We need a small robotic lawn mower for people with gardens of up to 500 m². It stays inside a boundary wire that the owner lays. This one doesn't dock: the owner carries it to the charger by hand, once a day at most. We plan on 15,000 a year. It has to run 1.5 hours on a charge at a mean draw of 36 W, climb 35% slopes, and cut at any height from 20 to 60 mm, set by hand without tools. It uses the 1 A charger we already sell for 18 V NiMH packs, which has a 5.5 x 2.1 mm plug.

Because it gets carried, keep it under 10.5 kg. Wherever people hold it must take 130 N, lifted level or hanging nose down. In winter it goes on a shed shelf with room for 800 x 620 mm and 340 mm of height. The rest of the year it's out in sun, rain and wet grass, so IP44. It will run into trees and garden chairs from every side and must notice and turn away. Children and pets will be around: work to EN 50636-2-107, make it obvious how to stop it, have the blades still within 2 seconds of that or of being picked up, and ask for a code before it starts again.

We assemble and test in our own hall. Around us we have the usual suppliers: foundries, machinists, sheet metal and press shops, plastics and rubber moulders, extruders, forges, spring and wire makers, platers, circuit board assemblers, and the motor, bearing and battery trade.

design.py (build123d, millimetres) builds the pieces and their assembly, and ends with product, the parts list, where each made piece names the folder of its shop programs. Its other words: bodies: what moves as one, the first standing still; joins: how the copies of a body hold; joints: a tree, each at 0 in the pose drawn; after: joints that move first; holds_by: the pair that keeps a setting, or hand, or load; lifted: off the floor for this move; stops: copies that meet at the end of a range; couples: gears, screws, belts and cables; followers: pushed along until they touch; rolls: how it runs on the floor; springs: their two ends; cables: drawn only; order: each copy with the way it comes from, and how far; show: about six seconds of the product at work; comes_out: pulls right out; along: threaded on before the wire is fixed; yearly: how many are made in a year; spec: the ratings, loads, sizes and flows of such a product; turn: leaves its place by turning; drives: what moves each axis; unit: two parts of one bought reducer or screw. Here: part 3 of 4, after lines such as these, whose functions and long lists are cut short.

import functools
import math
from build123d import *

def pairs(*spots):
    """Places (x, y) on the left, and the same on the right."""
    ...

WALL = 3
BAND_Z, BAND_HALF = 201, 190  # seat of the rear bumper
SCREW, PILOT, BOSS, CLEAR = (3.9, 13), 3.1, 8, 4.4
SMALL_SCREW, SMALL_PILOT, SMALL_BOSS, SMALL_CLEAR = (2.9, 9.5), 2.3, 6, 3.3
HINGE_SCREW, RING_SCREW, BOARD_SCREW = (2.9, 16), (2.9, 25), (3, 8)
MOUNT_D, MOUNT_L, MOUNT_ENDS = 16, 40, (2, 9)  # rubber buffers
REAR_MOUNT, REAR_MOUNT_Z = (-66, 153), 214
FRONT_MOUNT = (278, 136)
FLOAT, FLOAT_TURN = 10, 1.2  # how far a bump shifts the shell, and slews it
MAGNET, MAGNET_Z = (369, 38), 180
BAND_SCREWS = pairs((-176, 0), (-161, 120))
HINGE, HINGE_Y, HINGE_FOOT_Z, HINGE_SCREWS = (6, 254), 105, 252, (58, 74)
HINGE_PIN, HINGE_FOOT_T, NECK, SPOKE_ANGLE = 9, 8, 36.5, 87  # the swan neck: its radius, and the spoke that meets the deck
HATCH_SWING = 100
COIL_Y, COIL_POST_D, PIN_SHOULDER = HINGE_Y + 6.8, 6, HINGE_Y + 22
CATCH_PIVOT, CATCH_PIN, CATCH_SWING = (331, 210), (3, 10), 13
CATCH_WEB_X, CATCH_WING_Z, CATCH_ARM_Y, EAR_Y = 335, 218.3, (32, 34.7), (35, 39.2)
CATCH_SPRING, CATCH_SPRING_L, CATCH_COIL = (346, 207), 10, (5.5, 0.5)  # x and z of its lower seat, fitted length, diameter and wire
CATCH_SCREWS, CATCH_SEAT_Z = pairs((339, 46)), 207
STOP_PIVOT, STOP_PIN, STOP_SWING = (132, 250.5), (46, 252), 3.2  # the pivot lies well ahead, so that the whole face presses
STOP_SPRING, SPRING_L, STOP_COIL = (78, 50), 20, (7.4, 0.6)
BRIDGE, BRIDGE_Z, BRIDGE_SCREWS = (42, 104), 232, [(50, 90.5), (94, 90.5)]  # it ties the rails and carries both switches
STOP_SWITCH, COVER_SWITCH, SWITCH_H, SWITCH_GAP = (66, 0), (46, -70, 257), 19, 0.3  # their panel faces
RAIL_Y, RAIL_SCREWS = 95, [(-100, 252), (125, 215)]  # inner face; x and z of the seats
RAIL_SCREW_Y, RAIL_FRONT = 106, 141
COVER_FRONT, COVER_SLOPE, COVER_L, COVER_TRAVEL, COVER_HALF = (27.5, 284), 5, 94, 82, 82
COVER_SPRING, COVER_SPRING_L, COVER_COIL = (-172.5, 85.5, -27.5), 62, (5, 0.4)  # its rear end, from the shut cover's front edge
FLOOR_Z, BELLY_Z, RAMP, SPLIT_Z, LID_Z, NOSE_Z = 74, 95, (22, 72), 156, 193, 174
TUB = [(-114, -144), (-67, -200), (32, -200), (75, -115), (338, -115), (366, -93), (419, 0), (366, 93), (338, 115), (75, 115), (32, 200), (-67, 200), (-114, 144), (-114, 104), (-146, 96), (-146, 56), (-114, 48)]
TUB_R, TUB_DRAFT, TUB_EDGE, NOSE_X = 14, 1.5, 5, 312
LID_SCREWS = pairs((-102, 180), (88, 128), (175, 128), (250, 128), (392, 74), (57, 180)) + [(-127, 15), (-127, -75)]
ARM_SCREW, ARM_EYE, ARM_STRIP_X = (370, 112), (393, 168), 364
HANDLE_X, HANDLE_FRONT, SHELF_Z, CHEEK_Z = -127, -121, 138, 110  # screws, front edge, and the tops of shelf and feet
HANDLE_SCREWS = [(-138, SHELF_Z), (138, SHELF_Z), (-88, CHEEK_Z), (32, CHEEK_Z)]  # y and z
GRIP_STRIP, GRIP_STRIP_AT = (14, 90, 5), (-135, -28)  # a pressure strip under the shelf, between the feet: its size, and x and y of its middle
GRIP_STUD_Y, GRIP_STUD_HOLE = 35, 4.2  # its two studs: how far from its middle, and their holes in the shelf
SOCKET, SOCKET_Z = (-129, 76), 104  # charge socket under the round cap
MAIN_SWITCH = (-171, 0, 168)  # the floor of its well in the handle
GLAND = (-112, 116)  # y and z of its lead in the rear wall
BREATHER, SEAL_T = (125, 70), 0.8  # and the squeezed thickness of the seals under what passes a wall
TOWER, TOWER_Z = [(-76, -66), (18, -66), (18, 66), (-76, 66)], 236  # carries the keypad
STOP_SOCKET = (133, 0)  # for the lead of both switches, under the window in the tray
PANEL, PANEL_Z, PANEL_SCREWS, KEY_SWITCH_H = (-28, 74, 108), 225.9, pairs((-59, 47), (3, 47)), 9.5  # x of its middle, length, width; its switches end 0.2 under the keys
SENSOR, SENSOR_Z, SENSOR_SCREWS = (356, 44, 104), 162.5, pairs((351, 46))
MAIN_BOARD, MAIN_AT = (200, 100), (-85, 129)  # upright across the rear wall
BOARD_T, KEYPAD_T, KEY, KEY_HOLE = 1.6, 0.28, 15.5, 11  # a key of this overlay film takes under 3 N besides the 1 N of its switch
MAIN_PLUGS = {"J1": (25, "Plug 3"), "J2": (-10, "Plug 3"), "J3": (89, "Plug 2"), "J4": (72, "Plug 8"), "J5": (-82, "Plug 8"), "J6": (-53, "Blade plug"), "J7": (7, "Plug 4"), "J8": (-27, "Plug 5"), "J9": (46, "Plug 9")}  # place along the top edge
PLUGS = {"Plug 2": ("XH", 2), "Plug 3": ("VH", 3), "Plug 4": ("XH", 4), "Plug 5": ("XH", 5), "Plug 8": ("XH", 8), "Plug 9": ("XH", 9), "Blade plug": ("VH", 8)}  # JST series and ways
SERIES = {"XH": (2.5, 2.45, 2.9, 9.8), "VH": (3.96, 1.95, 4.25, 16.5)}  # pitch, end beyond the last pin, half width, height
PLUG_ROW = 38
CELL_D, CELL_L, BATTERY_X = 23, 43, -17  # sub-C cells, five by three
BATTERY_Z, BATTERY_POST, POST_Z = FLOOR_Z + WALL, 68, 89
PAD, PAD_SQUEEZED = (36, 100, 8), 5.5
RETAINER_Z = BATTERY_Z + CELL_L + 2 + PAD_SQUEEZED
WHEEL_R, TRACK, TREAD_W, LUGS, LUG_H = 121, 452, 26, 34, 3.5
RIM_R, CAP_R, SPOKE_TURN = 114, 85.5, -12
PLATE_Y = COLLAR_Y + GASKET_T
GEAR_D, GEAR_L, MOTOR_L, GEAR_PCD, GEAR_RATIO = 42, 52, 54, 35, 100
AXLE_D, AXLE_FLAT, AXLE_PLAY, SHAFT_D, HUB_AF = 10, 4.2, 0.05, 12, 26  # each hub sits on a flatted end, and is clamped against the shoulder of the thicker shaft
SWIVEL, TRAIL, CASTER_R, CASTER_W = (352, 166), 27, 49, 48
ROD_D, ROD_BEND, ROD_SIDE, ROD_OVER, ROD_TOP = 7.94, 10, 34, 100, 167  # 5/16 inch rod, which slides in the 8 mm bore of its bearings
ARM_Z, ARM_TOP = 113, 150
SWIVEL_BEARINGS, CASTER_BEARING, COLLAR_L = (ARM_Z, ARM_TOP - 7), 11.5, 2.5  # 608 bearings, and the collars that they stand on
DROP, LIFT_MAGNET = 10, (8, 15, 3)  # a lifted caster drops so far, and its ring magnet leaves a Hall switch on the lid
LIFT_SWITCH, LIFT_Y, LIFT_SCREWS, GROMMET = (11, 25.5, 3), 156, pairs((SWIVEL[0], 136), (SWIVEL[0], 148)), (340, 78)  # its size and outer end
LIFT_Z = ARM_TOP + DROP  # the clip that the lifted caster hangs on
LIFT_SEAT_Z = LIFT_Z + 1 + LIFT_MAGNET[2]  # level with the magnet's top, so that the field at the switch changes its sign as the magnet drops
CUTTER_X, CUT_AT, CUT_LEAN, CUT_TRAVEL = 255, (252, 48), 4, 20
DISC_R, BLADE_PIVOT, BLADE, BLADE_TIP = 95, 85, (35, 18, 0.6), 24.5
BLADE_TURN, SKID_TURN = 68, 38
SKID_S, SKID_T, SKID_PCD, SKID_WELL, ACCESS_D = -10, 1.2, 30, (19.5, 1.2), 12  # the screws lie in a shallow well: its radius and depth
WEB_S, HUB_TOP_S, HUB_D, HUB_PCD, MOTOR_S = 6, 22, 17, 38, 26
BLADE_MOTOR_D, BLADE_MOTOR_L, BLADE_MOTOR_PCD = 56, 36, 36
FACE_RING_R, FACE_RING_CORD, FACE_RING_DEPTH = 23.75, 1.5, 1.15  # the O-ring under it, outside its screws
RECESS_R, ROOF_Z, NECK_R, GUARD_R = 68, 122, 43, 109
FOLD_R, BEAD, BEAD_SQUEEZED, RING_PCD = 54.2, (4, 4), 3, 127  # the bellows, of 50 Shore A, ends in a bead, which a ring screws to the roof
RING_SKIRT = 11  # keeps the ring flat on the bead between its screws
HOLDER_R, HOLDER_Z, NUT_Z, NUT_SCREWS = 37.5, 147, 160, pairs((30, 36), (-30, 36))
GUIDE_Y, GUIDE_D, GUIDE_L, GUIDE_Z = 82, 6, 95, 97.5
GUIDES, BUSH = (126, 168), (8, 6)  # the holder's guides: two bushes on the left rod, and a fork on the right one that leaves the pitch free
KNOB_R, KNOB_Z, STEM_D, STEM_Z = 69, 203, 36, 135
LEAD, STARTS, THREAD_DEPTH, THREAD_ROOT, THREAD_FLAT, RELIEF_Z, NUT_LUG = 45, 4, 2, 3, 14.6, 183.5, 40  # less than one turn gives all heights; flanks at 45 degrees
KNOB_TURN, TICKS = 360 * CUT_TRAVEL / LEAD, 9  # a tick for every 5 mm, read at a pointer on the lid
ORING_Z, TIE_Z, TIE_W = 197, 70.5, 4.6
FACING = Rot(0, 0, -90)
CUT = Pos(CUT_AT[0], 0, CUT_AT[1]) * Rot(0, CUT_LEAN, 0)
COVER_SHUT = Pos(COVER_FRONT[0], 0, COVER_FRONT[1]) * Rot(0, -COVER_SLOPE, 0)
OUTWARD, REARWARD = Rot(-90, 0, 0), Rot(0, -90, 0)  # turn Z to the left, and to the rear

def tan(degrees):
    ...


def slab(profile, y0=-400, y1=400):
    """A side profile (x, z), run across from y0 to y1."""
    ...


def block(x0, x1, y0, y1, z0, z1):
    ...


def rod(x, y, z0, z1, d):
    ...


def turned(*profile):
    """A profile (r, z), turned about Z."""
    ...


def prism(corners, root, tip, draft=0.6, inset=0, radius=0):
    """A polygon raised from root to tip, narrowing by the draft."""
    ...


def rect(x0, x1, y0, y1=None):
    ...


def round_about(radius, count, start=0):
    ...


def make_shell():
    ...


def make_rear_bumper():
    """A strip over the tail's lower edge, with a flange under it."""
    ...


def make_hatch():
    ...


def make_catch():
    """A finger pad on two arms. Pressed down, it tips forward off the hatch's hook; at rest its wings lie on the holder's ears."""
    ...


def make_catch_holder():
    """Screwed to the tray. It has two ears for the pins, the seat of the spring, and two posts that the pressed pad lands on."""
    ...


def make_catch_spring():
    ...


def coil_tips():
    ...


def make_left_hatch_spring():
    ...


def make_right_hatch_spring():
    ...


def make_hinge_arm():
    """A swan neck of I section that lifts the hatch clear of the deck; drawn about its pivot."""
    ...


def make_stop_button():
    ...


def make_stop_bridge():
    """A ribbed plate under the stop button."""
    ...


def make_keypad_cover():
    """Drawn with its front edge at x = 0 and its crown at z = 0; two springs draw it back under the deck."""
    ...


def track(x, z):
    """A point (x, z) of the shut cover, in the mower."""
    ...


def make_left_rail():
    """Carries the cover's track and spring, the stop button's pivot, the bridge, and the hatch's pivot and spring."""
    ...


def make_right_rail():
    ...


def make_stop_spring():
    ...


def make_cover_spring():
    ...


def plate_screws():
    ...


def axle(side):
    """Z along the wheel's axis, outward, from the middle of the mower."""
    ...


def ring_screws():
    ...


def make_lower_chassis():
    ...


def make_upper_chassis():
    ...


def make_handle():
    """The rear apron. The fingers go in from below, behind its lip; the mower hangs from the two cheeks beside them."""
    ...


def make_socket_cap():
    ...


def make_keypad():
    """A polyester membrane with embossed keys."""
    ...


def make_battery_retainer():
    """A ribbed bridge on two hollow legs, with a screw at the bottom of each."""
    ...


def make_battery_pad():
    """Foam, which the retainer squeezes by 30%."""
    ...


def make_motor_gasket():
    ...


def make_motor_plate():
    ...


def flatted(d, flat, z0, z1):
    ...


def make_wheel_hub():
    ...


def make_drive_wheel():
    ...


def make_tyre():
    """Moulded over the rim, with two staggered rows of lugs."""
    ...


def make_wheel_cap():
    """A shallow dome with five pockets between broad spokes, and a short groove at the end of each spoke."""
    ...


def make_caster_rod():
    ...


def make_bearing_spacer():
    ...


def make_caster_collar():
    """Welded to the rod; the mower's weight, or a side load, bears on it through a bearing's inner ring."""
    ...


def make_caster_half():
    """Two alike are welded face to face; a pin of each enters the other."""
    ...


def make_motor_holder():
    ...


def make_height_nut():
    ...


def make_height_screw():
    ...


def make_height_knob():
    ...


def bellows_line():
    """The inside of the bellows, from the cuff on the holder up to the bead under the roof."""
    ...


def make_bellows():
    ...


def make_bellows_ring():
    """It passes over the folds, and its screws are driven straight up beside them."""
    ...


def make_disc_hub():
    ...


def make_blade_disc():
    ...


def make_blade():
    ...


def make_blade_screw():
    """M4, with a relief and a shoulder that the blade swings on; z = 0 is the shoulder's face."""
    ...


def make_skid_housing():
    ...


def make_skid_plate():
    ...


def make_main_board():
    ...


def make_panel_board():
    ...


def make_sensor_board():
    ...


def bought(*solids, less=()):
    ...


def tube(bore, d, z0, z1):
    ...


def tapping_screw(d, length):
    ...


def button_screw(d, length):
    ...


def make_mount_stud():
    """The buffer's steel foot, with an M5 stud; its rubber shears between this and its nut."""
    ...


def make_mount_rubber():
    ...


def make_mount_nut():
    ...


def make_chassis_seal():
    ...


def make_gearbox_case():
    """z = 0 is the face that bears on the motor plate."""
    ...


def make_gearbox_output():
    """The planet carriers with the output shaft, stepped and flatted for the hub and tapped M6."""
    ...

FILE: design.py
def make_wheel_motor_stator():
    r, z0, z1 = GEAR_D / 2, -GEAR_L, -GEAR_L - MOTOR_L
    return bought(turned((2.55, z0), (r, z0), (r, z1 + 1), (r - 1, z1), (0, z1), (0, z1 + 2), (2.55, z1 + 2), (2.55, z1 + 9), (11, z1 + 9), (11, z0 - 6), (2.55, z0 - 6)))


def make_wheel_motor_rotor():
    z0, z1 = -GEAR_L, -GEAR_L - MOTOR_L
    return bought(turned((0, z0 + 8), (4.6, z0 + 8), (4.6, z0 + 0.5), (2.5, z0 + 0.5), (2.5, z0 - 6.5), (10.5, z0 - 6.5), (10.5, z1 + 9.5), (2.5, z1 + 9.5), (2.5, z1 + 2.3), (0, z1 + 2.3)))


def make_blade_motor_stator():
    r, z0, z1 = BLADE_MOTOR_D / 2, MOTOR_S, MOTOR_S + BLADE_MOTOR_L
    bore = SHAFT_D / 2 + 0.05
    profile = (bore, z0 - 2.5), (11, z0 - 2.5), (11, z0), (r, z0), (r, z1 - 2), (r - 2, z1), (0, z1), (0, z1 - 1.5), (bore, z1 - 1.5), (bore, z1 - 7), (14, z1 - 7), (14, z0 + 7), (bore, z0 + 7)
    return bought(turned(*profile), less=[rod(x, y, z0 - 1, z0 + 7, 4) for x, y in round_about(BLADE_MOTOR_PCD / 2, 4, 45)])


def make_blade_motor_rotor():
    z0, z1, end = MOTOR_S, MOTOR_S + BLADE_MOTOR_L, SKID_S + SKID_T + 0.3
    return bought(rod(0, 0, HUB_TOP_S, z1 - 1.8, SHAFT_D), rod(0, 0, z0 + 7.3, z1 - 7.3, 27), flatted(AXLE_D, AXLE_FLAT, 0, HUB_TOP_S + 1), rod(0, 0, end, 1, 8), less=[rod(0, 0, end - 1, end + 10, 4)])


def make_battery():
    """Fifteen sub-C cells standing in a shrink sleeve."""
    cells = [rod(u * CELL_D, v * CELL_D, 1, CELL_L + 1, CELL_D - 0.2) for u in (-1, 0, 1) for v in range(-2, 3)]
    return bought(*cells, *(prism(rect(-1.5 * CELL_D, 1.5 * CELL_D, 2.5 * CELL_D), z, z + 3, 0, radius=CELL_D / 2) for z in (0, CELL_L - 1)))


def plug_height(name):
    return SERIES[PLUGS[name][0]][3]


def plug(name):
    """A keyed JST header with its plug."""
    series, ways = PLUGS[name]
    pitch, end, side, height = SERIES[series]
    half = (ways - 1) * pitch / 2 + end
    return bought(block(-half, half, -side, side, 0, height), block(-2, 2, 2, side + 0.7, 3, height - 1))


def cable_tie(bore):
    return bought(tube(bore, bore + 2.4, 0, TIE_W), block(bore / 2 + 0.5, bore / 2 + 5.5, -3, 3, 0, TIE_W))


def make_gland():
    dome = turned((0, -8), (6, -8), (6, 5.5), (8.35, 5.5), (8.35, 16), (7.95, 17.1), (6, 22), (0, 22))
    return bought(dome, prism(round_about(15 / math.sqrt(3), 6), 0, 3.5, 0), less=[rod(0, 0, -9, 23, 6.5)])


def make_rocker_switch():
    barbs = [slab([(9.4 * s, -WALL - 0.05), (10.2 * s, -WALL - 0.05), (9.4 * s, -9)], -3, 3) for s in (1, -1)]
    return bought(block(-9.5, 9.5, -6.35, 6.35, -11, 0), block(-10.5, 10.5, -7.5, 7.5, 0, 2), slab([(-8.3, 1), (8.3, 1), (8.3, 5), (-8.3, 3)], -5, 5), block(-3.9, 3.9, -2.4, 2.4, -17, -10), *barbs)


def make_grip_strip():
    """Drawn from the middle of the face that lies under the handle's shelf; two barbed studs snap through the shelf."""
    (width, length, height), neck, behind = GRIP_STRIP, GRIP_STUD_HOLE / 2 - 0.1, WALL + 0.25
    stud = turned((0, -1), (neck, -1), (neck, behind), (neck + 0.8, behind), (1.2, behind + 2.2), (0, behind + 2.2))
    return bought(block(-width / 2, width / 2, -length / 2, length / 2, -height, 0), *(Pos(0, s * GRIP_STUD_Y) * stud for s in (1, -1)))


def make_stop_switch():
    return bought(turned((0, -18), (5, -18), (5, -10), (6, -10), (6, 0), (9, 0), (9, 2), (6, 3), (6, 8), (3.1, 8), (3.1, -2), (0, -2)))


def make_stop_plunger():
    return bought(turned((0, 2), (3, 2), (3, 15), (4, 15), (4, SWITCH_H), (0, SWITCH_H)))


def make_stop_socket():
    return bought(rod(0, 0, -9, 10, 8), rod(0, 0, SEAL_T, 3.5, 12))


def make_stop_plug():
    """Its knurled nut, and the angled body that the lead leaves rearward."""
    return bought(rod(0, 0, 4, 13, 10.5), rod(0, 0, 12, 21, 9), Pos(0, 0, 16.6) * REARWARD * rod(0, 0, 0, 20, 8), less=[rod(0, 0, 3, 10, 8)])


def make_lift_switch():
    """Drawn for the left side, from the middle of its outer end."""
    width, length, height = LIFT_SWITCH
    return bought(block(-width / 2, width / 2, -length, 0, 0, height), less=[rod(0, y - LIFT_Y, -1, 4, 3.2) for _, y in LIFT_SCREWS[::2]])


def make_grommet():
    return bought(turned((1.45, -WALL - 2.5), (3.6, -WALL - 2.5), (5.3, -WALL), (4.5, -WALL), (4.5, 0), (6.5, 0), (6.5, 1.5), (1.45, 2.5)))


def thin_nut(d, across, height):
    return bought(prism(round_about(across / math.sqrt(3), 6), 0, height, 0), less=[rod(0, 0, -1, 9, d)])


def make_push_washer():
    return bought(turned((ROD_D / 2, 0), (6, 0), (7.5, 0.5), (7.5, 1), (ROD_D / 2, 1)))


def make_o_ring():
    return bought(Solid.make_torus(17.3, 1.25))


def make_charge_socket():
    return bought(turned((2.75, 2), (5, 2), (5, 0), (4, 0), (4, -8), (3.25, -8), (3.25, -13), (0, -13), (0, -7), (2.75, -7)))


def make_breather():
    return bought(turned((0, -9), (6, -9), (6, SEAL_T), (8.5, SEAL_T), (8.5, 5), (7, 6), (0, 6)))


def at(x, y, z):
    """A point or a direction of the mower, as the assembly stands."""
    return [y, -x, z]


def spots(points, z, down=False):
    return [FACING * Pos(x, y, z) * Rot(180 * down, 0, 0) for x, y in points]


def shaft_at(s, x=0, y=0):
    return at(*(CUT * Pos(x, y, s)).position)


SIDES = (1, -1)
OVER = Rot(180, 0, 0)
MOUNTS = spots(pairs(REAR_MOUNT), REAR_MOUNT_Z) + spots(pairs(FRONT_MOUNT), SPLIT_Z + MOUNT_L, True)
PLATES = [FACING * axle(s) * Pos(0, 0, PLATE_Y) for s in SIDES]
WHEELS = [FACING * axle(s) * Pos(0, 0, TRACK / 2) * Rot(0, 0, s * SPOKE_TURN) for s in SIDES]
CASTERS = [FACING * Pos(x, y) for x, y in pairs(SWIVEL)]
ROLLERS = [c * Pos(-TRAIL, 0, CASTER_R) * OUTWARD * turn for c in CASTERS for turn in (Rot(), OVER)]
CASTER_BEARINGS = [c * Pos(0, 0, z) for c in CASTERS for z in SWIVEL_BEARINGS] + [r * Pos(0, 0, CASTER_BEARING) for r in ROLLERS]
UPRIGHT, SHAFT = FACING * Pos(CUTTER_X, 0), FACING * CUT
DISC, SKID = SHAFT * Rot(0, 0, BLADE_TURN), SHAFT * Rot(0, 0, SKID_TURN)
BLADES = [DISC * Rot(0, 0, 120 * k) * Pos(BLADE_PIVOT, 0) for k in range(3)]
SKID_BEARING = SHAFT * Pos(0, 0, SKID_S + SKID_T)
BOARD = FACING * Plane((MAIN_AT[0], 0, MAIN_AT[1]), x_dir=(0, 1, 0), z_dir=(1, 0, 0)).location

PANEL_AT, SENSOR_AT = FACING * Pos(PANEL[0], 0, PANEL_Z), FACING * Pos(SENSOR[0], 0, SENSOR_Z) * OVER
GLAND_AT = FACING * Pos(TUB[0][0] + (SPLIT_Z - GLAND[1]) * tan(TUB_DRAFT), *GLAND) * Rot(0, -90 - TUB_DRAFT, 0)
PANEL_PLUG, SENSOR_PLUG, LIFT_PLUGS = (28, 0), (-16, 0), pairs((-16, 28))  # on their boards
SWITCHES = [FACING * Pos(*STOP_SWITCH, BRIDGE_Z), FACING * Pos(COVER_SWITCH) * REARWARD]
HINGE_AT, SOCKET_AT = FACING * Pos(HINGE[0], 0, HINGE[1]), FACING * Pos(*STOP_SOCKET, LID_Z)
CLIPS = ([c * Pos(0, 0, LIFT_Z) for c in CASTERS] + [r * Pos(0, 0, CASTER_BEARING + 7) for r in ROLLERS[::2]] + [c * Pos(0, 0, LIFT_SEAT_Z) for c in CASTERS]
         + [HINGE_AT * turn * OUTWARD * Pos(0, 0, PIN_SHOULDER) for turn in (Rot(), OVER)])


def plugs(name):
    """Where this plug stands: on the main board, then on the lid's boards."""
    in_lid = {"Plug 5": [PANEL_AT * Pos(*PANEL_PLUG) * OVER], "Plug 9": [SENSOR_AT * Pos(*SENSOR_PLUG, BOARD_T)], "Plug 4": [SENSOR_AT * Pos(*spot, BOARD_T) for spot in LIFT_PLUGS]}
    return [BOARD * Pos(u, PLUG_ROW, BOARD_T) for u, n in MAIN_PLUGS.values() if n == name] + [p * Rot(0, 0, 90) for p in in_lid.get(name, [])]


if __name__ == "__main__":
    screw, small_screw, m4_screw, m5_screw, m6_screw = tapping_screw(*SCREW), tapping_screw(*SMALL_SCREW), button_screw(4, 8), button_screw(5, 10), button_screw(6, 12)
    inner_ring, outer_ring, gearbox_bearing = bought(tube(8, 12.5, 0, 7)), bought(tube(12.6, 22, 0, 7)), bought(tube(SHAFT_D + 0.05, 24, 0, 6))
    m4_insert, m5_insert, push_washer = bought(tube(4, 5, -6, 0)), bought(tube(5, 6, -8, 0)), make_push_washer()
    hinge_arm, stop_spring, caster_rod, caster_half, blade, blade_screw = make_hinge_arm(), make_stop_spring(), make_caster_rod(), make_caster_half(), make_blade(), make_blade_screw()
    gasket, plate, hub, wheel, tyre, cap = make_motor_gasket(), make_motor_plate(), make_wheel_hub(), make_drive_wheel(), make_tyre(), make_wheel_cap()
    case, output, stator, rotor = make_gearbox_case(), make_gearbox_output(), make_wheel_motor_stator(), make_wheel_motor_rotor()
    assembly = Compound(children=[
        FACING * make_lower_chassis(),  # Lower chassis-1
        FACING * make_upper_chassis(),  # Upper chassis-1
        FACING * make_chassis_seal(),  # Chassis seal-1
        FACING * make_handle(),  # Handle-1
        FACING * make_shell(),  # Shell-1
        FACING * make_rear_bumper(),  # Rear bumper-1
        FACING * make_hatch(),  # Hatch-1
        FACING * make_catch(),  # Catch-1
        FACING * make_catch_holder(),  # Catch holder-1
        FACING * Pos(CATCH_SPRING[0], 0, CATCH_SPRING[1]) * make_catch_spring(),  # Catch spring-1
        *[FACING * Pos(CATCH_PIVOT[0], y, CATCH_PIVOT[1]) * OUTWARD * bought(rod(0, 0, 0, CATCH_PIN[1], CATCH_PIN[0])) for y in (EAR_Y[1] - CATCH_PIN[1], -EAR_Y[1])],  # Catch pin
        *[p * small_screw for p in spots(CATCH_SCREWS, CATCH_SEAT_Z + 0.6)],  # Catch screw
        *[FACING * Pos(HINGE[0], s * HINGE_Y, HINGE[1]) * hinge_arm for s in SIDES],  # Hinge arm
        HINGE_AT * make_left_hatch_spring(),  # Left hatch spring-1
        HINGE_AT * make_right_hatch_spring(),  # Right hatch spring-1
        FACING * make_left_rail(),  # Left rail-1
        FACING * make_right_rail(),  # Right rail-1
        FACING * make_stop_button(),  # Stop button-1
        *[p * stop_spring for p in spots(pairs(STOP_SPRING), BRIDGE_Z)],  # Stop spring
        FACING * make_stop_bridge(),  # Stop bridge-1
        *[p * small_screw for p in spots(pairs(*BRIDGE_SCREWS), BRIDGE_Z - WALL, True)],  # Bridge screw
        FACING * COVER_SHUT * Pos(-COVER_TRAVEL, 0) * make_keypad_cover(),  # Keypad cover-1
        *[FACING * COVER_SHUT * Pos(x, y, COVER_SPRING[2]) * Rot(0, 90, 0) * make_cover_spring() for x, y in pairs(COVER_SPRING[:2])],  # Cover spring
        *[p * make_mount_stud() for p in MOUNTS],  # Mount stud
        *[p * make_mount_rubber() for p in MOUNTS],  # Mount rubber
        *[p * make_mount_nut() for p in MOUNTS],  # Mount nut
        *[p * m5_insert for p in MOUNTS],  # M5 insert
        *[p * bought(tube(5.3, 10, 0, 1)) for p in spots(pairs(REAR_MOUNT), REAR_MOUNT_Z + MOUNT_L + WALL) + spots(pairs(FRONT_MOUNT), SPLIT_Z - 4, True)],  # M5 washer
        *[p * m5_screw for p in spots(pairs(REAR_MOUNT), REAR_MOUNT_Z + MOUNT_L + WALL + 1) + spots(pairs(FRONT_MOUNT), SPLIT_Z - 5, True)],  # Mount screw
        *[p * bought(rod(0, 0, 0, 5, 10)) for p in spots(pairs(MAGNET), MAGNET_Z)],  # Magnet
        *[p * screw for p in spots(LID_SCREWS + pairs(ARM_SCREW), SPLIT_Z + WALL)],  # Lid screw
        *[FACING * Pos(HANDLE_X, y, z - WALL) * OVER * screw for y, z in HANDLE_SCREWS],  # Handle screw
        *[p * screw for p in spots(BAND_SCREWS, BAND_Z - WALL, True) + [q for x, z in RAIL_SCREWS for q in spots(pairs((x, RAIL_SCREW_Y)), z - 2.9, True)]],  # Shell screw
        *[p * tapping_screw(*HINGE_SCREW) for p in spots(pairs(*((x, HINGE_Y) for x in HINGE_SCREWS)), HINGE_FOOT_Z - HINGE_FOOT_T, True)],  # Hinge screw
        *[p * Pos(0, 0, -1.5) * gasket for p in PLATES],  # Motor gasket
        *[p * plate for p in PLATES],  # Motor plate
        *[p * bought(tube(SHAFT_D, 19, 4, 9)) for p in PLATES],  # Shaft seal
        *[p * Pos(u, v, WALL) * screw for p in PLATES for u, v in plate_screws()],  # Plate screw
        *[p * Pos(u, v, WALL) * bought(tube(4.1, 7, 0, 1)) for p in PLATES for u, v in round_about(GEAR_PCD / 2, 4)],  # Bonded seal
        *[p * Pos(u, v, WALL + 1) * button_screw(4, 10) for p in PLATES for u, v in round_about(GEAR_PCD / 2, 4)],  # Gearbox screw
        *[p * case for p in PLATES],  # Gearbox case
        *[p * Pos(0, 0, z) * gearbox_bearing for p in PLATES for z in (-7, -17)],  # Gearbox bearing
        *[w * Pos(0, 0, PLATE_Y - TRACK / 2) * output for w in WHEELS],  # Gearbox output
        *[p * stator for p in PLATES],  # Wheel motor stator
        *[p * rotor for p in PLATES],  # Wheel motor rotor
        *[w * hub for w in WHEELS],  # Wheel hub
        *[w * wheel for w in WHEELS],  # Drive wheel
        *[w * tyre for w in WHEELS],  # Tyre
        *[w * cap for w in WHEELS],  # Wheel cap
        *[w * bought(tube(6.4, 18, 22, 23.6)) for w in WHEELS],  # Wheel washer
        *[w * Pos(0, 0, 23.6) * m6_screw for w in WHEELS],  # Wheel screw
        *[c * caster_rod for c in CASTERS],  # Caster rod
        *[r * caster_half for r in ROLLERS],  # Caster half
        *[p * inner_ring for p in CASTER_BEARINGS + [SKID_BEARING]],  # Bearing inner ring
        *[p * outer_ring for p in CASTER_BEARINGS + [SKID_BEARING]],  # Bearing outer ring
        *[p * make_bearing_spacer() for p in [c * Pos(0, 0, ARM_Z + 7) for c in CASTERS] + [r * Pos(0, 0, -CASTER_BEARING) for r in ROLLERS[::2]]],  # Bearing spacer
        *[p * make_caster_collar() for p in [c * Pos(0, 0, ARM_Z) * OVER for c in CASTERS] + [r * Pos(0, 0, CASTER_BEARING + 7) for r in ROLLERS[1::2]]],  # Caster collar
        *[p * push_washer for p in CLIPS],  # Push washer
        *[c * Pos(0, 0, LIFT_Z + 1) * bought(tube(*LIFT_MAGNET[:2], 0, LIFT_MAGNET[2])) for c in CASTERS],  # Lift magnet
        *[FACING * Pos(SWIVEL[0], s * LIFT_Y, LIFT_SEAT_Z) * Rot(0, 0, 90 - 90 * s) * make_lift_switch() for s in SIDES],  # Lift switch
        *[p * small_screw for p in spots(LIFT_SCREWS, LIFT_SEAT_Z + LIFT_SWITCH[2])],  # Switch screw
        *[p * make_grommet() for p in spots(pairs(GROMMET), NOSE_Z)],  # Grommet
        *[p * bought(rod(0, 0, 0, GUIDE_L, GUIDE_D)) for p in spots(pairs((CUTTER_X, GUIDE_Y)), GUIDE_Z)],  # Guide rod
        UPRIGHT * make_motor_holder(),  # Motor holder-1
        *[p * bought(tube(GUIDE_D + 0.04, BUSH[0], 0, BUSH[1])) for z in (GUIDES[0], GUIDES[1] - BUSH[1]) for p in spots([(CUTTER_X, GUIDE_Y)], z)],  # Guide bush
        UPRIGHT * make_height_nut(),  # Height nut-1
        *[UPRIGHT * Pos(x, y, NUT_Z + WALL) * screw for x, y in NUT_SCREWS],  # Nut screw
        UPRIGHT * make_height_screw(),  # Height screw-1
        UPRIGHT * Pos(0, 0, ORING_Z) * make_o_ring(),  # O-ring-1
        UPRIGHT * make_height_knob(),  # Height knob-1
        UPRIGHT * Pos(0, 0, KNOB_Z + 2 * WALL) * screw,  # Knob screw-1
        UPRIGHT * make_bellows(),  # Bellows-1
        UPRIGHT * Pos(0, 0, ROOF_Z) * make_bellows_ring(),  # Bellows ring-1
        *[p * tapping_screw(*RING_SCREW) for p in spots(ring_screws(), ROOF_Z - 2 * BEAD_SQUEEZED - RING_SKIRT, True)],  # Ring screw
        UPRIGHT * Pos(0, 0, TIE_Z) * cable_tie(2 * bellows_line()[0][0] + 2.6),  # Lower tie-1
        SHAFT * Pos(0, 0, MOTOR_S - FACE_RING_DEPTH / 2) * bought(Solid.make_torus(FACE_RING_R, FACE_RING_CORD / 2)),  # Face ring-1
        SHAFT * make_blade_motor_stator(),  # Blade motor stator-1
        DISC * make_blade_motor_rotor(),  # Blade motor rotor-1
        *[SHAFT * Pos(x, y, MOTOR_S - WALL) * OVER * m4_screw for x, y in round_about(BLADE_MOTOR_PCD / 2, 4, 45)],  # Motor screw
        DISC * make_disc_hub(),  # Disc hub-1
        DISC * make_blade_disc(),  # Blade disc-1
        *[DISC * Pos(x, y, WEB_S) * OVER * m4_screw for x, y in round_about(HUB_PCD / 2, 3, 60)],  # Disc screw
        *[b * Pos(0, 0, 1) * OVER * m4_insert for b in BLADES],  # M4 insert
        *[b * Pos(0, 0, -BLADE[2]) * blade for b in BLADES],  # Blade
        *[b * Pos(0, 0, 1) * OVER * blade_screw for b in BLADES],  # Blade screw
        SKID_BEARING * OVER * bought(tube(4.3, 12, 0, 1)),  # Shaft washer-1
        SKID_BEARING * OVER * Pos(0, 0, 1) * m4_screw,  # Shaft screw-1
        SKID * Pos(0, 0, SKID_S + SKID_T) * make_skid_housing(),  # Skid housing-1
        SKID * Pos(0, 0, SKID_S) * make_skid_plate(),  # Skid plate-1
        *[SKID * Pos(x, y, SKID_S) * OVER * small_screw for x, y in round_about(SKID_PCD / 2, 4, 45)],  # Skid screw
        FACING * Pos(BATTERY_X, 0, BATTERY_Z) * make_battery(),  # Battery-1
        FACING * Pos(BATTERY_X, 0, RETAINER_Z - PAD[2]) * make_battery_pad(),  # Battery pad-1
        FACING * Pos(BATTERY_X, 0, RETAINER_Z) * make_battery_retainer(),  # Battery retainer-1
        *[p * screw for p in spots(pairs((BATTERY_X, BATTERY_POST)), POST_Z + WALL)],  # Retainer screw
        BOARD * make_main_board(),  # Main board-1
        PANEL_AT * make_panel_board(),  # Panel board-1
        SENSOR_AT * make_sensor_board(),  # Sensor board-1
        *[p * tapping_screw(*BOARD_SCREW) for p in spots(PANEL_SCREWS, PANEL_Z, True) + spots(SENSOR_SCREWS, SENSOR_Z - BOARD_T, True)],  # Board screw
        *[p * plug("Plug 2") for p in plugs("Plug 2")],  # Plug 2
        *[p * plug("Plug 3") for p in plugs("Plug 3")],  # Plug 3
        *[p * plug("Plug 4") for p in plugs("Plug 4")],  # Plug 4
        *[p * plug("Plug 5") for p in plugs("Plug 5")],  # Plug 5
        *[p * plug("Plug 8") for p in plugs("Plug 8")],  # Plug 8
        *[p * plug("Plug 9") for p in plugs("Plug 9")],  # Plug 9
        *[p * plug("Blade plug") for p in plugs("Blade plug")],  # Blade plug
        FACING * Pos(0, 0, TOWER_Z) * make_keypad(),  # Keypad-1
        *[p * make_stop_switch() for p in SWITCHES],  # Stop switch
        *[p * make_stop_plunger() for p in SWITCHES],  # Stop plunger
        SOCKET_AT * make_stop_socket(),  # Stop socket-1
        SOCKET_AT * bought(tube(8, 12, 0, 1)),  # Socket seal-1
        SOCKET_AT * make_stop_plug(),  # Stop plug-1
        FACING * Pos(*BREATHER, LID_Z) * make_breather(),  # Breather-1
        *[p * thin_nut(12, 15, 3) for p in [s * Pos(0, 0, -WALL) * OVER for s in SWITCHES] + spots([BREATHER], LID_Z - WALL, True)],  # Panel nut
        *[p * bought(tube(12, 17, 0, 1)) for p in spots([BREATHER], LID_Z) + [GLAND_AT]],  # Sealing washer
        GLAND_AT * Pos(0, 0, SEAL_T) * make_gland(),  # Cable gland-1
        GLAND_AT * Pos(0, 0, -WALL) * OVER * thin_nut(12, 17, 4),  # Gland nut-1
        FACING * Pos(MAIN_SWITCH) * REARWARD * make_rocker_switch(),  # Main switch-1
        FACING * Pos(HANDLE_X, GRIP_STRIP_AT[1], SHELF_Z - WALL) * Rot(0, -0.55, 0) * Pos(GRIP_STRIP_AT[0] - HANDLE_X, 0) * make_grip_strip(),  # Grip strip-1
        FACING * Pos(*SOCKET, SOCKET_Z) * OVER * make_charge_socket(),  # Charge socket-1
        *[p * thin_nut(8, 11, 2.5) for p in spots([SOCKET], SOCKET_Z + WALL) + spots([STOP_SOCKET], LID_Z - WALL, True)],  # Socket nut
        FACING * Pos(*SOCKET, SOCKET_Z) * make_socket_cap(),  # Socket cap-1
    ])


def copies(name, *numbers):
    """Copies by their numbers, or from 1 to the one number given."""
    return [f"{name}-{k}" for k in (numbers if len(numbers) > 1 else range(1, numbers[0] + 1))]


def made(name, material, finish, **more):
    return {name: {"folder": name.lower().replace(" ", "_"), "material": material, "finish": finish, **more}}


def unit(bought, finish, material, grams, **more):
    return {"bought": bought, "finish": finish, "material": material, "grams": grams, **more}


def tapped(d, pitch, z0, z1, places=((0, 0),), male=False):
    return [{"male": male, "d": d, "pitch": pitch, "from": [x, y, z0], "to": [x, y, z1]} for x, y in places]


def hinge(name, on, moves, point, axis, **more):
    return {"name": name, "type": "hinge", "on": on, "moves": moves, "at": point, "axis": axis, **more}


def put(names, way=None, travel=0, **more):
    return {"put": [names] if isinstance(names, str) else names, **({"from": way, "travel": travel} if way else {}), **more}


def group(name, *steps):
    return {"group": name, "steps": list(steps)}


def bearing(k):
    return [f"Bearing inner ring-{k}", f"Bearing outer ring-{k}"]


def buffer(k):
    return [f"Mount {part}-{k}" for part in ("stud", "rubber", "nut")]


def lead(d, finish, *points):
    """A cable through (body, x, y, z, direction), in the mower's own frame."""
    return {"d": d, "finish": finish, "through": [[body, at(x, y, z), at(*way)] for body, x, y, z, way in points]}


def from_plug(name):
    place, kind = MAIN_PLUGS[name]
    return "chassis", MAIN_AT[0] + BOARD_T + plug_height(kind), place, MAIN_AT[1] + PLUG_ROW, (1, 0, 0)


def to_sensors(spot):
    return "chassis", SENSOR[0] + spot[0], -spot[1], SENSOR_Z - BOARD_T - plug_height("Plug 9"), (0, 0, 1)


def on_hinge(point, side):
    """A point of the left hatch spring, or of the right one."""
    return at(HINGE[0] + point.X, side * point.Y, HINGE[1] + point.Z)


def on_track(x, y, z):
    u, v = track(x, z)
    return at(u, y, v)


def drive_steps(k, out):
    four = range(4 * k - 3, 4 * k + 1)
    motor = [f"{n}-{k}" for n in ("Gearbox case", "Gearbox output", "Wheel motor stator", "Wheel motor rotor")] + copies("Gearbox bearing", 2 * k - 1, 2 * k)
    return [group(f"drive {k}", put(motor), put(f"Motor plate-{k}", out, 45), put(f"Shaft seal-{k}", out, 45), put(copies("Bonded seal", *four), out, 10), put(copies("Gearbox screw", *four), out, 20), put(f"Motor gasket-{k}", [-v for v in out], 115)),
            put(f"@drive {k}", out, 125), put(copies("Plate screw", *four), out, 20)]


def wheel_steps(k, out):
    a, b = 2 * k - 1, 2 * k
    return [group(f"wheel {k}", put(f"Drive wheel-{k}"), put(f"Tyre-{k}", in_place="poured")),
            put(f"Wheel hub-{k}", out, 30), put(f"@wheel {k}", out, 40), put(f"Wheel cap-{k}", out, 20), put(f"Wheel washer-{k}", out, 15), put(f"Wheel screw-{k}", out, 25),
            group(f"roller {k}", put(f"Caster half-{a}"), put(f"Caster half-{b}", RIGHT, 10), put(bearing(4 + a), LEFT, 15), put(f"Bearing spacer-{k + 2}", RIGHT, 40), put(bearing(4 + b), RIGHT, 15)),
            group(f"caster {k}", put(f"Caster rod-{k}"), put(f"Caster collar-{k}", UP, 62), put(f"Caster collar-{k + 2}", LEFT, 50), put(f"@roller {k}", LEFT, 55), put(f"Push washer-{k + 2}", LEFT, 12)),
            put(f"@caster {k}", DOWN, 70), put(f"Push washer-{k}", UP, 10), put(f"Lift magnet-{k}", UP, 10), put(f"Push washer-{k + 4}", UP, 10)]


UP, DOWN, LEFT, RIGHT, AHEAD, ASTERN = at(0, 0, 1), at(0, 0, -1), at(0, 1, 0), at(0, -1, 0), at(1, 0, 0), at(-1, 0, 0)
SHAFT_UP = at(math.sin(math.radians(CUT_LEAN)), 0, math.cos(math.radians(CUT_LEAN)))
SHAFT_DOWN = [-v for v in SHAFT_UP]
GREEN, GREY, BLACK = "#22392f plastic", "#45484d plastic", "#18191b plastic"
GEARMOTOR = "brushless motor 18 V 25 W with Hall sensors and planetary gearbox 100:1, 42 mm"
BLADE_MOTOR = "brushless motor 18 V 40 W 2500 rpm with Hall sensors and two sealed ball bearings, 56 mm"
STOP_UNIT = "sealed push switch 24 V 2 A, IP67, with spring return; its changeover contact switches after 1.5 of its 4 mm travel"
BUFFER = "cylindrical rubber-metal buffer 16 x 40, M5, 45 Shore A"
BEARING = "sealed ball bearing 608-2RS, 8 x 22 x 7"
HANDS = (("left", 1), ("right", 2))
MOTOR_END = PLATE_Y - GEAR_L - MOTOR_L
HEADERS = {"Main board-1": [*copies("Plug 3", 2), *copies("Plug 8", 2), *(f"Plug {ways}-1" for ways in (2, 4, 5, 9)), "Blade plug-1"], "Panel board-1": ["Plug 5-2"], "Sensor board-1": ["Plug 9-2", *copies("Plug 4", 2, 3)]}

product = {
    "name": "Robotic lawn mower",
    "yearly": 15000,
    "pieces": {
        **made("Lower chassis", "ASA", GREY), **made("Upper chassis", "ASA", GREY), **made("Handle", "PP-GF30", GREY),
        **made("Shell", "ASA", GREEN), **made("Hatch", "ASA", GREEN), **made("Catch", "ASA", GREEN), **made("Rear bumper", "ASA", "#5b6068 plastic"),
        **made("Hinge arm", "PA6-GF30", BLACK), **made("Left rail", "PA6-GF30", BLACK), **made("Right rail", "PA6-GF30", BLACK),
        **made("Stop button", "ASA", "#f2552c plastic"), **made("Keypad cover", "PC", "#37323a plastic"), **made("Stop bridge", "PA6-GF30", BLACK), **made("Catch holder", "PA6-GF30", BLACK),
        **made("Stop spring", "stainless steel 304", "stainless steel"), **made("Cover spring", "stainless steel 304", "stainless steel"), **made("Catch spring", "stainless steel 304", "stainless steel"),
        **made("Left hatch spring", "stainless spring steel 301", "stainless steel"), **made("Right hatch spring", "stainless spring steel 301", "stainless steel"),
        **made("Keypad", "PET", "#2c2d31 plastic", flexible=True), **made("Socket cap", "rubber EPDM", "#59626c plastic"),
        **made("Battery retainer", "ABS", BLACK), **made("Battery pad", "foam", BLACK),
        **made("Motor gasket", "rubber EPDM", "black rubber"), **made("Motor plate", "PA6-GF30", GREY), **made("Wheel hub", "sintered steel", "zinc steel"),
        **made("Drive wheel", "PP", BLACK), **made("Tyre", "TPE", "black rubber"), **made("Wheel cap", "ASA", "#a9aaa6 plastic"),
        **made("Caster rod", "stainless steel 304", "stainless steel"), **made("Caster half", "PP", BLACK), **made("Bearing spacer", "stainless steel 304", "stainless steel"), **made("Caster collar", "stainless steel 304", "stainless steel"),
        **made("Motor holder", "PA6-GF30", BLACK), **made("Height nut", "PA6-GF30", BLACK), **made("Height screw", "acetal (POM)", GREY), **made("Height knob", "ASA", GREY), **made("Bellows", "rubber EPDM", "black rubber"), **made("Bellows ring", "PA6-GF30", BLACK),
        **made("Disc hub", "sintered steel", "zinc steel", threads=tapped(4, 0.7, WEB_S + WALL, WEB_S + WALL + 5, round_about(HUB_PCD / 2, 3, 60))), **made("Blade disc", "PA6-GF30", BLACK),
        **made("Blade", "steel C45", "steel"), **made("Blade screw", "bolt steel 23MnB4", "zinc steel", threads=tapped(4, 0.7, -6, -1, male=True)),
        **made("Skid housing", "PA6-GF30", BLACK), **made("Skid plate", "aluminium 5052-H32", "aluminium"),
        **made("Main board", "FR4", "green plastic"), **made("Panel board", "FR4", "green plastic"), **made("Sensor board", "FR4", "green plastic"),
        **{f"{n} screw": {"bought": "TAPPING {}x{}".format(*SCREW)} for n in ("Lid", "Handle", "Shell", "Plate", "Nut", "Knob", "Retainer")},
        **{f"{n} screw": {"bought": "TAPPING {}x{}".format(*size)} for n, size in (("Hinge", HINGE_SCREW), ("Ring", RING_SCREW), ("Board", BOARD_SCREW), *((n, SMALL_SCREW) for n in ("Skid", "Catch", "Bridge", "Switch")))},
        **{f"{n} screw": {"bought": "ISO7380 M4x8", "finish": "zinc steel"} for n in ("Motor", "Disc", "Shaft")}, "Gearbox screw": {"bought": "ISO7380 M4x10", "finish": "zinc steel"},
        "Mount screw": {"bought": "ISO7380 M5x10", "finish": "zinc steel"}, "Wheel screw": {"bought": "ISO7380 M6x12", "finish": "blackened steel"},
        "M5 washer": {"bought": "ISO7089 M5"}, "Shaft washer": unit("large washer ISO 7093, 4.3 x 12 x 1", "stainless steel", "stainless steel", 0.8), "Wheel washer": unit("large washer ISO 7093, 6.4 x 18 x 1.6", "blackened steel", "steel", 3),
        "M4 insert": {"bought": "INSERT M4x6"}, "M5 insert": {"bought": "INSERT M5x8"}, "Magnet": {"bought": "MAGNET 10x5"}, "Guide rod": unit(f"parallel pin ISO 2338, {GUIDE_D} h8 x {GUIDE_L}", "steel", "steel", 21), "O-ring": {"bought": "ORING 32x2.5"}, "Face ring": {"bought": "ORING 46x1.5"},
        "Bearing inner ring": unit(BEARING, "steel", "steel", 4), "Bearing outer ring": unit(BEARING, "steel", "steel", 8),
        "Push washer": unit("push-on retaining clip for an 8 mm shaft", "stainless steel", "stainless steel", 0.6),
        "Shaft seal": unit("radial shaft seal 12 x 19 x 5", "black rubber", "rubber NBR", 2),
        "Guide bush": unit("sintered bronze plain bush 6 x 8 x 6, bore E7, oiled", "bronze", "sintered bronze", 0.9), "Catch pin": unit("coiled spring pin ISO 8750, 3 x 10", "stainless steel", "stainless steel", 0.4),
        "Lift magnet": unit("ring magnet 15 x 8 x 3, NdFeB, epoxy coated, magnetised along its axis", BLACK, "NdFeB", 2.8),
        "Lift switch": unit("potted unipolar Hall switch 5 V, 8 mT, open collector, IP67, 25.5 x 11 x 3 with two screw holes and a three-core lead", BLACK, "PA6", 3),
        "Grommet": unit("sealing grommet for a 3 mm cable, 8 mm hole and 3 mm wall", "black rubber", "rubber EPDM", 0.5),
        "Stop socket": unit("M8 panel socket, 4 poles, 3 A, IP67, with leads", "nickel", "brass", 6, threads=tapped(8, 1, -9, 0, male=True) + tapped(8, 1, 4, 10, male=True)),
        "Stop plug": unit("M8 angled plug, 4 poles, 3 A, IP67, moulded onto two leads", BLACK, "TPU", 6, threads=tapped(8, 1, 4, 10)), "Socket seal": unit("EPDM sealing washer 8 x 12 x 1", "black rubber", "rubber EPDM", 0.1),
        "Sealing washer": unit("EPDM sealing washer 12 x 17 x 1", "black rubber", "rubber EPDM", 0.2),
        "Bonded seal": unit("bonded sealing washer M4, 4.1 x 7 x 1, steel with an NBR lip", "zinc steel", "steel", 0.2),
        "Chassis seal": unit("EPDM foam sealing cord 5 mm, its ends glued to a ring", "black rubber", "foam", 14),
        "Mount stud": unit(BUFFER, "zinc steel", "steel", 4, threads=tapped(5, 0.8, -7, 0, male=True)), "Mount rubber": unit(BUFFER, "black rubber", "rubber NR", 4), "Mount nut": unit(BUFFER, "zinc steel", "steel", 12, threads=tapped(5, 0.8, MOUNT_L - 8, MOUNT_L)),
        "Lower tie": unit("cable tie 4.6 x 300", BLACK, "PA6", 1.6),
        "Gearbox case": unit(GEARMOTOR, "blackened steel", "steel", 170, threads=tapped(4, 0.7, -8, 0, round_about(GEAR_PCD / 2, 4))),
        "Gearbox bearing": unit(GEARMOTOR, "steel", "steel", 10),
        "Gearbox output": unit(GEARMOTOR, "steel", "steel", 120, threads=tapped(6, 1, TRACK / 2 - PLATE_Y + 7, TRACK / 2 - PLATE_Y + 21.5)),
        "Wheel motor stator": unit(GEARMOTOR, "zinc steel", "steel", 190), "Wheel motor rotor": unit(GEARMOTOR, "steel", "steel", 70),
        "Blade motor stator": unit(BLADE_MOTOR, "zinc steel", "steel", 290, threads=tapped(4, 0.7, MOTOR_S, MOTOR_S + 7, round_about(BLADE_MOTOR_PCD / 2, 4, 45))),
        "Blade motor rotor": unit(BLADE_MOTOR, "steel", "steel", 110, threads=tapped(4, 0.7, SKID_S + SKID_T + 0.3, SKID_S + SKID_T + 10.3)),
        "Battery": unit("NiMH battery pack 18 V 4 Ah, 15 sub-C cells, with thermistor, 10 A thermal cut-out and lead", "#2368c4 plastic", "NiMH cells", 960),
        **{name: unit(f"JST {series} {10 if series == 'VH' else 3} A header and keyed plug, {ways} ways", "white plastic", "PA6", round(0.3 * ways, 1)) for name, (series, ways) in PLUGS.items()},
        "Stop switch": unit(STOP_UNIT, BLACK, "PA6", 7, threads=tapped(12, 1, -10, 0, male=True)), "Stop plunger": unit(STOP_UNIT, BLACK, "PA6", 3),
        "Breather": unit("membrane breather vent M12 x 1, IP67", BLACK, "PA6", 2, threads=tapped(12, 1, -9, 0, male=True)),
        "Panel nut": unit("panel nut M12 x 1", "brass", "brass", 2, threads=tapped(12, 1, 0, 3)), "Socket nut": unit("panel nut M8 x 1", "brass", "brass", 1, threads=tapped(8, 1, 0, 2.5)),
        "Main switch": unit("sealed snap-in rocker switch 24 V 10 A, IP67, with a potted three-core lead that takes in the grip strip's, for a 19.2 x 12.9 hole", BLACK, "PA6", 8),
        "Grip strip": unit("sealed pressure strip 90 x 14 x 5, IP67, with two barbed rubber studs, an 8.2 kohm end resistor and a two-core lead", "black rubber", "rubber EPDM", 7),
        "Cable gland": {"bought": "GLAND M12", "finish": BLACK}, "Gland nut": unit("lock nut M12 x 1.5", BLACK, "PA6", 1, threads=tapped(12, 1.5, 0, 4)), "Charge socket": {"bought": "JACK 5.5x2.1"},
    },
    "bodies": {
        "chassis": ["Lower chassis-1"],
        "shell": ["Shell-1", "Rear bumper-1", "Left rail-1", "Right rail-1", *copies("Magnet", 2), *copies("Shell screw", 7), *copies("M5 insert", 3, 4), *copies("M5 washer", 2), *copies("Mount screw", 2), *copies("Mount nut", 2), *copies("Mount stud", 3, 4),
                  "Catch holder-1", "Catch spring-1", *copies("Catch pin", 2), *copies("Catch screw", 2), "Left hatch spring-1", "Right hatch spring-1", *copies("Push washer", 7, 8),
                  "Stop bridge-1", *copies("Bridge screw", 4), *copies("Stop spring", 2), *copies("Cover spring", 2), *copies("Stop switch", 2), *copies("Panel nut", 2)],
        "hatch": ["Hatch-1", *copies("Hinge arm", 2), *copies("Hinge screw", 4)],
        "catch": ["Catch-1"], "stop button": ["Stop button-1"], "cover": ["Keypad cover-1"], "plunger": ["Stop plunger-1"], "cover plunger": ["Stop plunger-2"], "cap": ["Socket cap-1"],
        **{f"{hand} wheel": [f"{n}-{k}" for n in ("Gearbox output", "Wheel hub", "Drive wheel", "Tyre", "Wheel cap", "Wheel washer", "Wheel screw")] for hand, k in HANDS},
        **{f"{hand} rotor": [f"Wheel motor rotor-{k}"] for hand, k in HANDS},
        **{f"{hand} swivel": [f"Bearing spacer-{k}", *copies("Bearing inner ring", 2 * k - 1, 2 * k)] for hand, k in HANDS},
        **{f"{hand} leg": [f"Caster rod-{k}", f"Bearing spacer-{k + 2}", f"Lift magnet-{k}", *copies("Caster collar", k, k + 2), *copies("Push washer", k, k + 2, k + 4), *copies("Bearing inner ring", 2 * k + 3, 2 * k + 4)] for hand, k in HANDS},
        **{f"{hand} caster": copies("Caster half", 2 * k - 1, 2 * k) + copies("Bearing outer ring", 2 * k + 3, 2 * k + 4) for hand, k in HANDS},
        "knob": ["Height screw-1", "Height knob-1", "Knob screw-1", "O-ring-1"],
        "cutter": ["Motor holder-1", "Height nut-1", "Blade motor stator-1", "Face ring-1", "Lower tie-1", *copies("Guide bush", 2), *copies("Nut screw", 4), *copies("Motor screw", 4)],
        "disc": ["Blade motor rotor-1", "Disc hub-1", "Blade disc-1", "Bearing inner ring-9", "Shaft washer-1", "Shaft screw-1", *copies("Disc screw", 3), *copies("M4 insert", 3), *copies("Blade screw", 3)],
        **{f"blade {k}": [f"Blade-{k}"] for k in (1, 2, 3)},
        "skid": ["Skid plate-1", "Skid housing-1", "Bearing outer ring-9", *copies("Skid screw", 4)],
    },

    "joins": [
        # The bearings are only a light press in their moulded seats; shoulders, skirts, collars, clips, the lid and the skid plate keep them there, and the lid traps the guide rods
        *[[f"Bearing outer ring-{k}", "Lower chassis-1", "press"] for k in (1, 2, 3, 4)], *[[f"Bearing outer ring-{4 + k}", f"Caster half-{k}", "press"] for k in (1, 2, 3, 4)], ["Bearing outer ring-9", "Skid housing-1", "press"],
        *[[f"{name}-{k}", f"Caster rod-{2 - k % 2}", join] for name, join, count in (("Caster collar", "weld", 4), ("Push washer", "clamp", 6)) for k in range(1, count + 1)],
        ["Push washer-7", "Left rail-1", "clamp"], ["Push washer-8", "Right rail-1", "clamp"],
        *[join for k in (1, 2) for join in ([f"Caster half-{2 * k - 1}", f"Caster half-{2 * k}", "weld"], [f"Tyre-{k}", f"Drive wheel-{k}", "overmould"], [f"Shaft seal-{k}", f"Motor plate-{k}", "press"], [f"Guide rod-{k}", "Lower chassis-1", "press"],
                                            [f"Magnet-{k}", "Shell-1", "glue"], [f"M5 insert-{k}", "Upper chassis-1", "press"], [f"M5 insert-{k + 2}", "Shell-1", "press"],
                                            [f"Guide bush-{k}", "Motor holder-1", "press"], [f"Catch pin-{k}", "Catch holder-1", "press"], [f"Grommet-{k}", "Upper chassis-1", "snap"])],
        *[[f"M4 insert-{k}", "Blade disc-1", "press"] for k in (1, 2, 3)],
        *[[c, board, "solder"] for board, headers in HEADERS.items() for c in headers],
        ["Keypad-1", "Upper chassis-1", "glue"], ["Battery pad-1", "Battery retainer-1", "glue"], ["Main switch-1", "Handle-1", "snap"], ["Grip strip-1", "Handle-1", "snap"],
        *[[f"Wheel screw-{k}", f"Gearbox output-{k}", "glue"] for k in (1, 2)], ["Shaft screw-1", "Blade motor rotor-1", "glue"], *[[f"Gearbox screw-{k}", f"Gearbox case-{(k + 3) // 4}", "glue"] for k in range(1, 9)],
        *[[c, "Blade motor stator-1", "glue"] for c in copies("Motor screw", 4)], *[join for k in (1, 2, 3) for join in ([f"Disc screw-{k}", "Disc hub-1", "glue"], [f"Blade screw-{k}", f"M4 insert-{k}", "glue"])],
    ],
    "joints": [
        *[hinge(f"{hand} wheel", "chassis", f"{hand} wheel", at(0, s * TRACK / 2, WHEEL_R), LEFT) for (hand, _), s in zip(HANDS, SIDES)],
        *[hinge(f"{hand} rotor", "chassis", f"{hand} rotor", at(0, s * (MOTOR_END + MOTOR_L / 2), WHEEL_R), LEFT) for (hand, _), s in zip(HANDS, SIDES)],
        *[hinge(f"{hand} swivel", "chassis", f"{hand} swivel", at(SWIVEL[0], s * SWIVEL[1], (ARM_Z + ARM_TOP) / 2), UP) for (hand, _), s in zip(HANDS, SIDES)],
        *[{"name": f"{hand} drop", "type": "slide", "on": f"{hand} swivel", "moves": f"{hand} leg", "at": at(SWIVEL[0], s * SWIVEL[1], (ARM_Z + ARM_TOP) / 2), "axis": DOWN, "range": [0, DROP], "holds_by": "load", "lifted": True} for (hand, _), s in zip(HANDS, SIDES)],
        *[hinge(f"{hand} caster", f"{hand} leg", f"{hand} caster", at(SWIVEL[0] - TRAIL, s * SWIVEL[1], CASTER_R), LEFT) for (hand, _), s in zip(HANDS, SIDES)],
        hinge("height knob", "chassis", "knob", at(CUTTER_X, 0, ORING_Z), UP, range=[-KNOB_TURN, KNOB_TURN], holds_by=["O-ring-1", "Upper chassis-1"]),
        {"name": "cutting height", "type": "slide", "on": "chassis", "moves": "cutter", "at": at(CUTTER_X, 0, HOLDER_Z), "axis": UP, "range": [-CUT_TRAVEL, CUT_TRAVEL]},
        hinge("blade disc", "cutter", "disc", shaft_at(MOTOR_S), SHAFT_UP), hinge("skid plate", "disc", "skid", shaft_at(SKID_S + 5), SHAFT_UP),
        *[hinge(f"blade {k}", "disc", f"blade {k}", shaft_at(0, *spot), SHAFT_UP, holds_by="load") for k, spot in enumerate(round_about(BLADE_PIVOT, 3, BLADE_TURN), 1)],  # swung out by the spin
        {"name": "shell float", "type": "turn-slide", "on": "chassis", "moves": "shell", "at": at(REAR_MOUNT[0], 0, REAR_MOUNT_Z + MOUNT_L / 2), "axis": AHEAD, "about": UP, "range": {"slide": [-FLOAT, FLOAT], "turn": [-FLOAT_TURN, FLOAT_TURN]}},
        hinge("hatch", "shell", "hatch", at(HINGE[0], 0, HINGE[1]), RIGHT, range=[0, HATCH_SWING], after={"catch": CATCH_SWING}, holds_by=["Hatch-1", "Catch-1"]),
        hinge("catch", "shell", "catch", at(CATCH_PIVOT[0], 0, CATCH_PIVOT[1]), LEFT, range=[0, CATCH_SWING]),
        hinge("stop button", "shell", "stop button", at(STOP_PIVOT[0], 0, STOP_PIVOT[1]), RIGHT, range=[0, STOP_SWING]),
        {"name": "keypad cover", "type": "slide", "on": "shell", "moves": "cover", "at": at(-60, 0, 255), "axis": at(math.cos(math.radians(COVER_SLOPE)), 0, math.sin(math.radians(COVER_SLOPE))), "range": [0, COVER_TRAVEL], "after": {"stop button": STOP_SWING},
         "holds_by": ["Keypad cover-1", "Stop button-1"]},
        {"name": "socket cap", "type": "slide", "on": "chassis", "moves": "cap", "at": at(*SOCKET, SOCKET_Z - 4), "axis": DOWN, "range": [0, 15], "comes_out": True, "holds_by": ["Socket cap-1", "Lower chassis-1"]},
        {"name": "stop switch", "type": "slide", "on": "shell", "moves": "plunger", "at": at(*STOP_SWITCH, BRIDGE_Z), "axis": DOWN, "range": [0, 4]},
        {"name": "cover switch", "type": "slide", "on": "shell", "moves": "cover plunger", "at": at(*COVER_SWITCH), "axis": AHEAD, "range": [0, 4]},
    ],
    "stops": [
        {"joint": "cutting height", "at": -CUT_TRAVEL, "between": ["Motor holder-1", "Lower chassis-1"]}, {"joint": "cutting height", "at": CUT_TRAVEL, "between": ["Motor holder-1", "Upper chassis-1"]},
        *[{"joint": "shell float.slide", "at": a, "between": ["Shell-1", "Upper chassis-1"]} for a in (-FLOAT, FLOAT)],
        {"joint": "hatch", "at": 0, "between": ["Hatch-1", "Shell-1"]}, {"joint": "hatch", "at": HATCH_SWING, "between": ["Hinge arm-1", "Shell-1"]}, {"joint": "socket cap", "at": 0, "between": ["Socket cap-1", "Lower chassis-1"]},
        {"joint": "stop button", "at": 0, "between": ["Stop button-1", "Left rail-1"]}, {"joint": "stop button", "at": STOP_SWING, "between": ["Stop button-1", "Stop bridge-1"]},
        *[{"joint": "catch", "at": a, "between": ["Catch-1", "Catch holder-1"]} for a in (0, CATCH_SWING)],
        *[{"joint": f"{hand} drop", "at": a, "between": [f"{name}-{k}", f"Bearing inner ring-{2 * k - (not a)}"]} for hand, k in HANDS for a, name in ((0, "Caster collar"), (DROP, "Push washer"))],
        *[{"joint": "keypad cover", "at": a, "between": ["Keypad cover-1", "Left rail-1"]} for a in (0, COVER_TRAVEL)],
    ],
    "couples": [
        *[{"follows": f"{hand} rotor", "drive": f"{hand} wheel", "ratio": GEAR_RATIO, "between": [f"Wheel motor rotor-{k}", f"Gearbox output-{k}"], "unit": True} for hand, k in HANDS],
        {"follows": "cutting height", "drive": "height knob", "ratio": -LEAD / 360, "between": ["Height nut-1", "Height screw-1"], "starts": STARTS},
    ],
    "followers": [{"joint": "stop switch", "between": ["Stop plunger-1", "Stop button-1"], "toward": -1}, {"joint": "cover switch", "between": ["Stop plunger-2", "Keypad cover-1"], "toward": -1}],
    "springs": [
        *[{"copy": f"Stop spring-{k}", "from": ["shell", at(x, y, BRIDGE_Z)], "to": ["stop button", at(x, y, BRIDGE_Z + SPRING_L)]} for k, (x, y) in enumerate(pairs(STOP_SPRING), 1)],
        *[{"copy": f"Cover spring-{k}", "from": ["shell", on_track(x, y, COVER_SPRING[2])], "to": ["cover", on_track(x + COVER_SPRING_L, y, COVER_SPRING[2])]} for k, (x, y) in enumerate(pairs(COVER_SPRING[:2]), 1)],
        *[{"copy": f"{hand} hatch spring-1", "from": ["shell", on_hinge(coil_tips()[0], s)], "to": ["hatch", on_hinge(coil_tips()[1], s)]} for hand, s in zip(("Left", "Right"), SIDES)],
        {"copy": "Catch spring-1", "from": ["shell", at(CATCH_SPRING[0], 0, CATCH_SPRING[1])], "to": ["catch", at(CATCH_SPRING[0], 0, CATCH_SPRING[1] + CATCH_SPRING_L)]},
        *[{"copy": f"Mount rubber-{k}", "from": ["chassis", at(x, y, z + low)], "to": ["shell", at(x, y, z + MOUNT_L - high)]}
          for k, ((x, y), z, (low, high)) in enumerate([(p, REAR_MOUNT_Z, MOUNT_ENDS) for p in pairs(REAR_MOUNT)] + [(p, SPLIT_Z, MOUNT_ENDS[::-1]) for p in pairs(FRONT_MOUNT)], 1)],
        {"copy": "Bellows-1", "from": ["chassis", at(CUTTER_X, 0, bellows_line()[-1][1])], "to": ["cutter", at(CUTTER_X, 0, bellows_line()[0][1])]},
    ],
    "rolls": {"along": AHEAD, "wheels": [[f"{hand} wheel", f"Tyre-{k}"] for hand, k in HANDS] + [[f"{hand} caster", *copies("Caster half", 2 * k - 1, 2 * k)] for hand, k in HANDS]},
    "drives": [
        *[{"joint": f"{hand} wheel", "by": [f"Wheel motor stator-{k}", f"Wheel motor rotor-{k}"], "rated": 3.5, "peak": 6, "speed": 180} for hand, k in HANDS],
        {"joint": "blade disc", "by": ["Blade motor stator-1", "Blade motor rotor-1"], "rated": 0.12, "peak": 0.16, "speed": 15000},
    ],
    # Supply: the 18 V 4 Ah pack feeds J1, and passes a 7.5 A fuse and the main switch (J2). Relay K1 gives the motor rail (18 V, 7 A peak) of three MOSFET bridges. A latch gives the logic rail (18 V, 0.2 A)
    # of their three MC33035 drivers and of the 5 V converter (0.3 A); it lets go when the pack is down to 15.6 V, and the relay drops with it.
    # Left and right wheel motor: U2 and U3, by J4 and J5 (2 A peak each); blade motor: U4, by J6 (2.8 A peak, 10 A while it brakes). Each has its own brake line. Each cable has three phases, three Hall signals, 5 V and ground.
    # Stop switch (opens when pressed) and cover switch (closed only by the latched cover): two loops, by the M8 plug and J7. Either drops K1, takes the drivers' enable and brakes all three motors, without the processor.
    # STOP frees the cover, which springs open, so the stop stays set until the cover is shut again. The two lift switches (by the sensor board) brake the blade in the same way when both casters hang.
    # Grip strip: it lies between the switched 18 V at the main switch and the third core of that switch's lead (J2). A comparator brakes the blade when the strip is pressed or its lead breaks, without the processor; a latch holds the brake until the code is given.
    # Keys and lamps: J8. Loop coils, lift switches, accelerometer for tilt and two three-axis Hall sensors for bumps: J9. Charger, 1 A: J3, through a diode and the charge switch.
    # The three leads of the lid (J7 to J9) are some 400 to 700 long and lie in loops, so that they are plugged in with the lid standing beside the chassis.
    "cables": [
        lead(4, "red plastic", from_plug("J1"), ("chassis", -46, 23, 145, (0, 0, -1)), ("chassis", -44, 23, BATTERY_Z + CELL_L + 2, (0, 0, -1))),
        lead(4, "black rubber", from_plug("J2"), ("chassis", -48, -28, 150, (0, -1, -0.5)), ("chassis", -50, -88, 140, (0, -1, -0.4)), ("chassis", -72, GLAND[0] - 1, 120, (-1, 0, -0.4)), ("chassis", -100, *GLAND, (-1, 0, 0)), ("chassis", -135, GLAND[0], GLAND[1] - 0.5, (-1, 0, 0)),
             ("chassis", -147.5, GLAND[0], 130, (0, 0, 1)), ("chassis", -147.5, GLAND[0], 145, (0, 0, 1)), ("chassis", -142, -85, 168, (0.1, 1, 0)), ("chassis", -140, -14, 168, (0, 1, 0)), ("chassis", MAIN_SWITCH[0] + 17, *MAIN_SWITCH[1:], (-1, 0, 0))),
        lead(2.5, "black rubber", ("chassis", GRIP_STRIP_AT[0] - 2, GRIP_STRIP_AT[1], SHELF_Z - WALL - 0.1, (0, 0, 1)), ("chassis", GRIP_STRIP_AT[0] - 2, GRIP_STRIP_AT[1], SHELF_Z + 2, (0, 0, 1)), ("chassis", MAIN_SWITCH[0] + 11, -4, MAIN_SWITCH[2] - 7, (-1, 0, 0))),
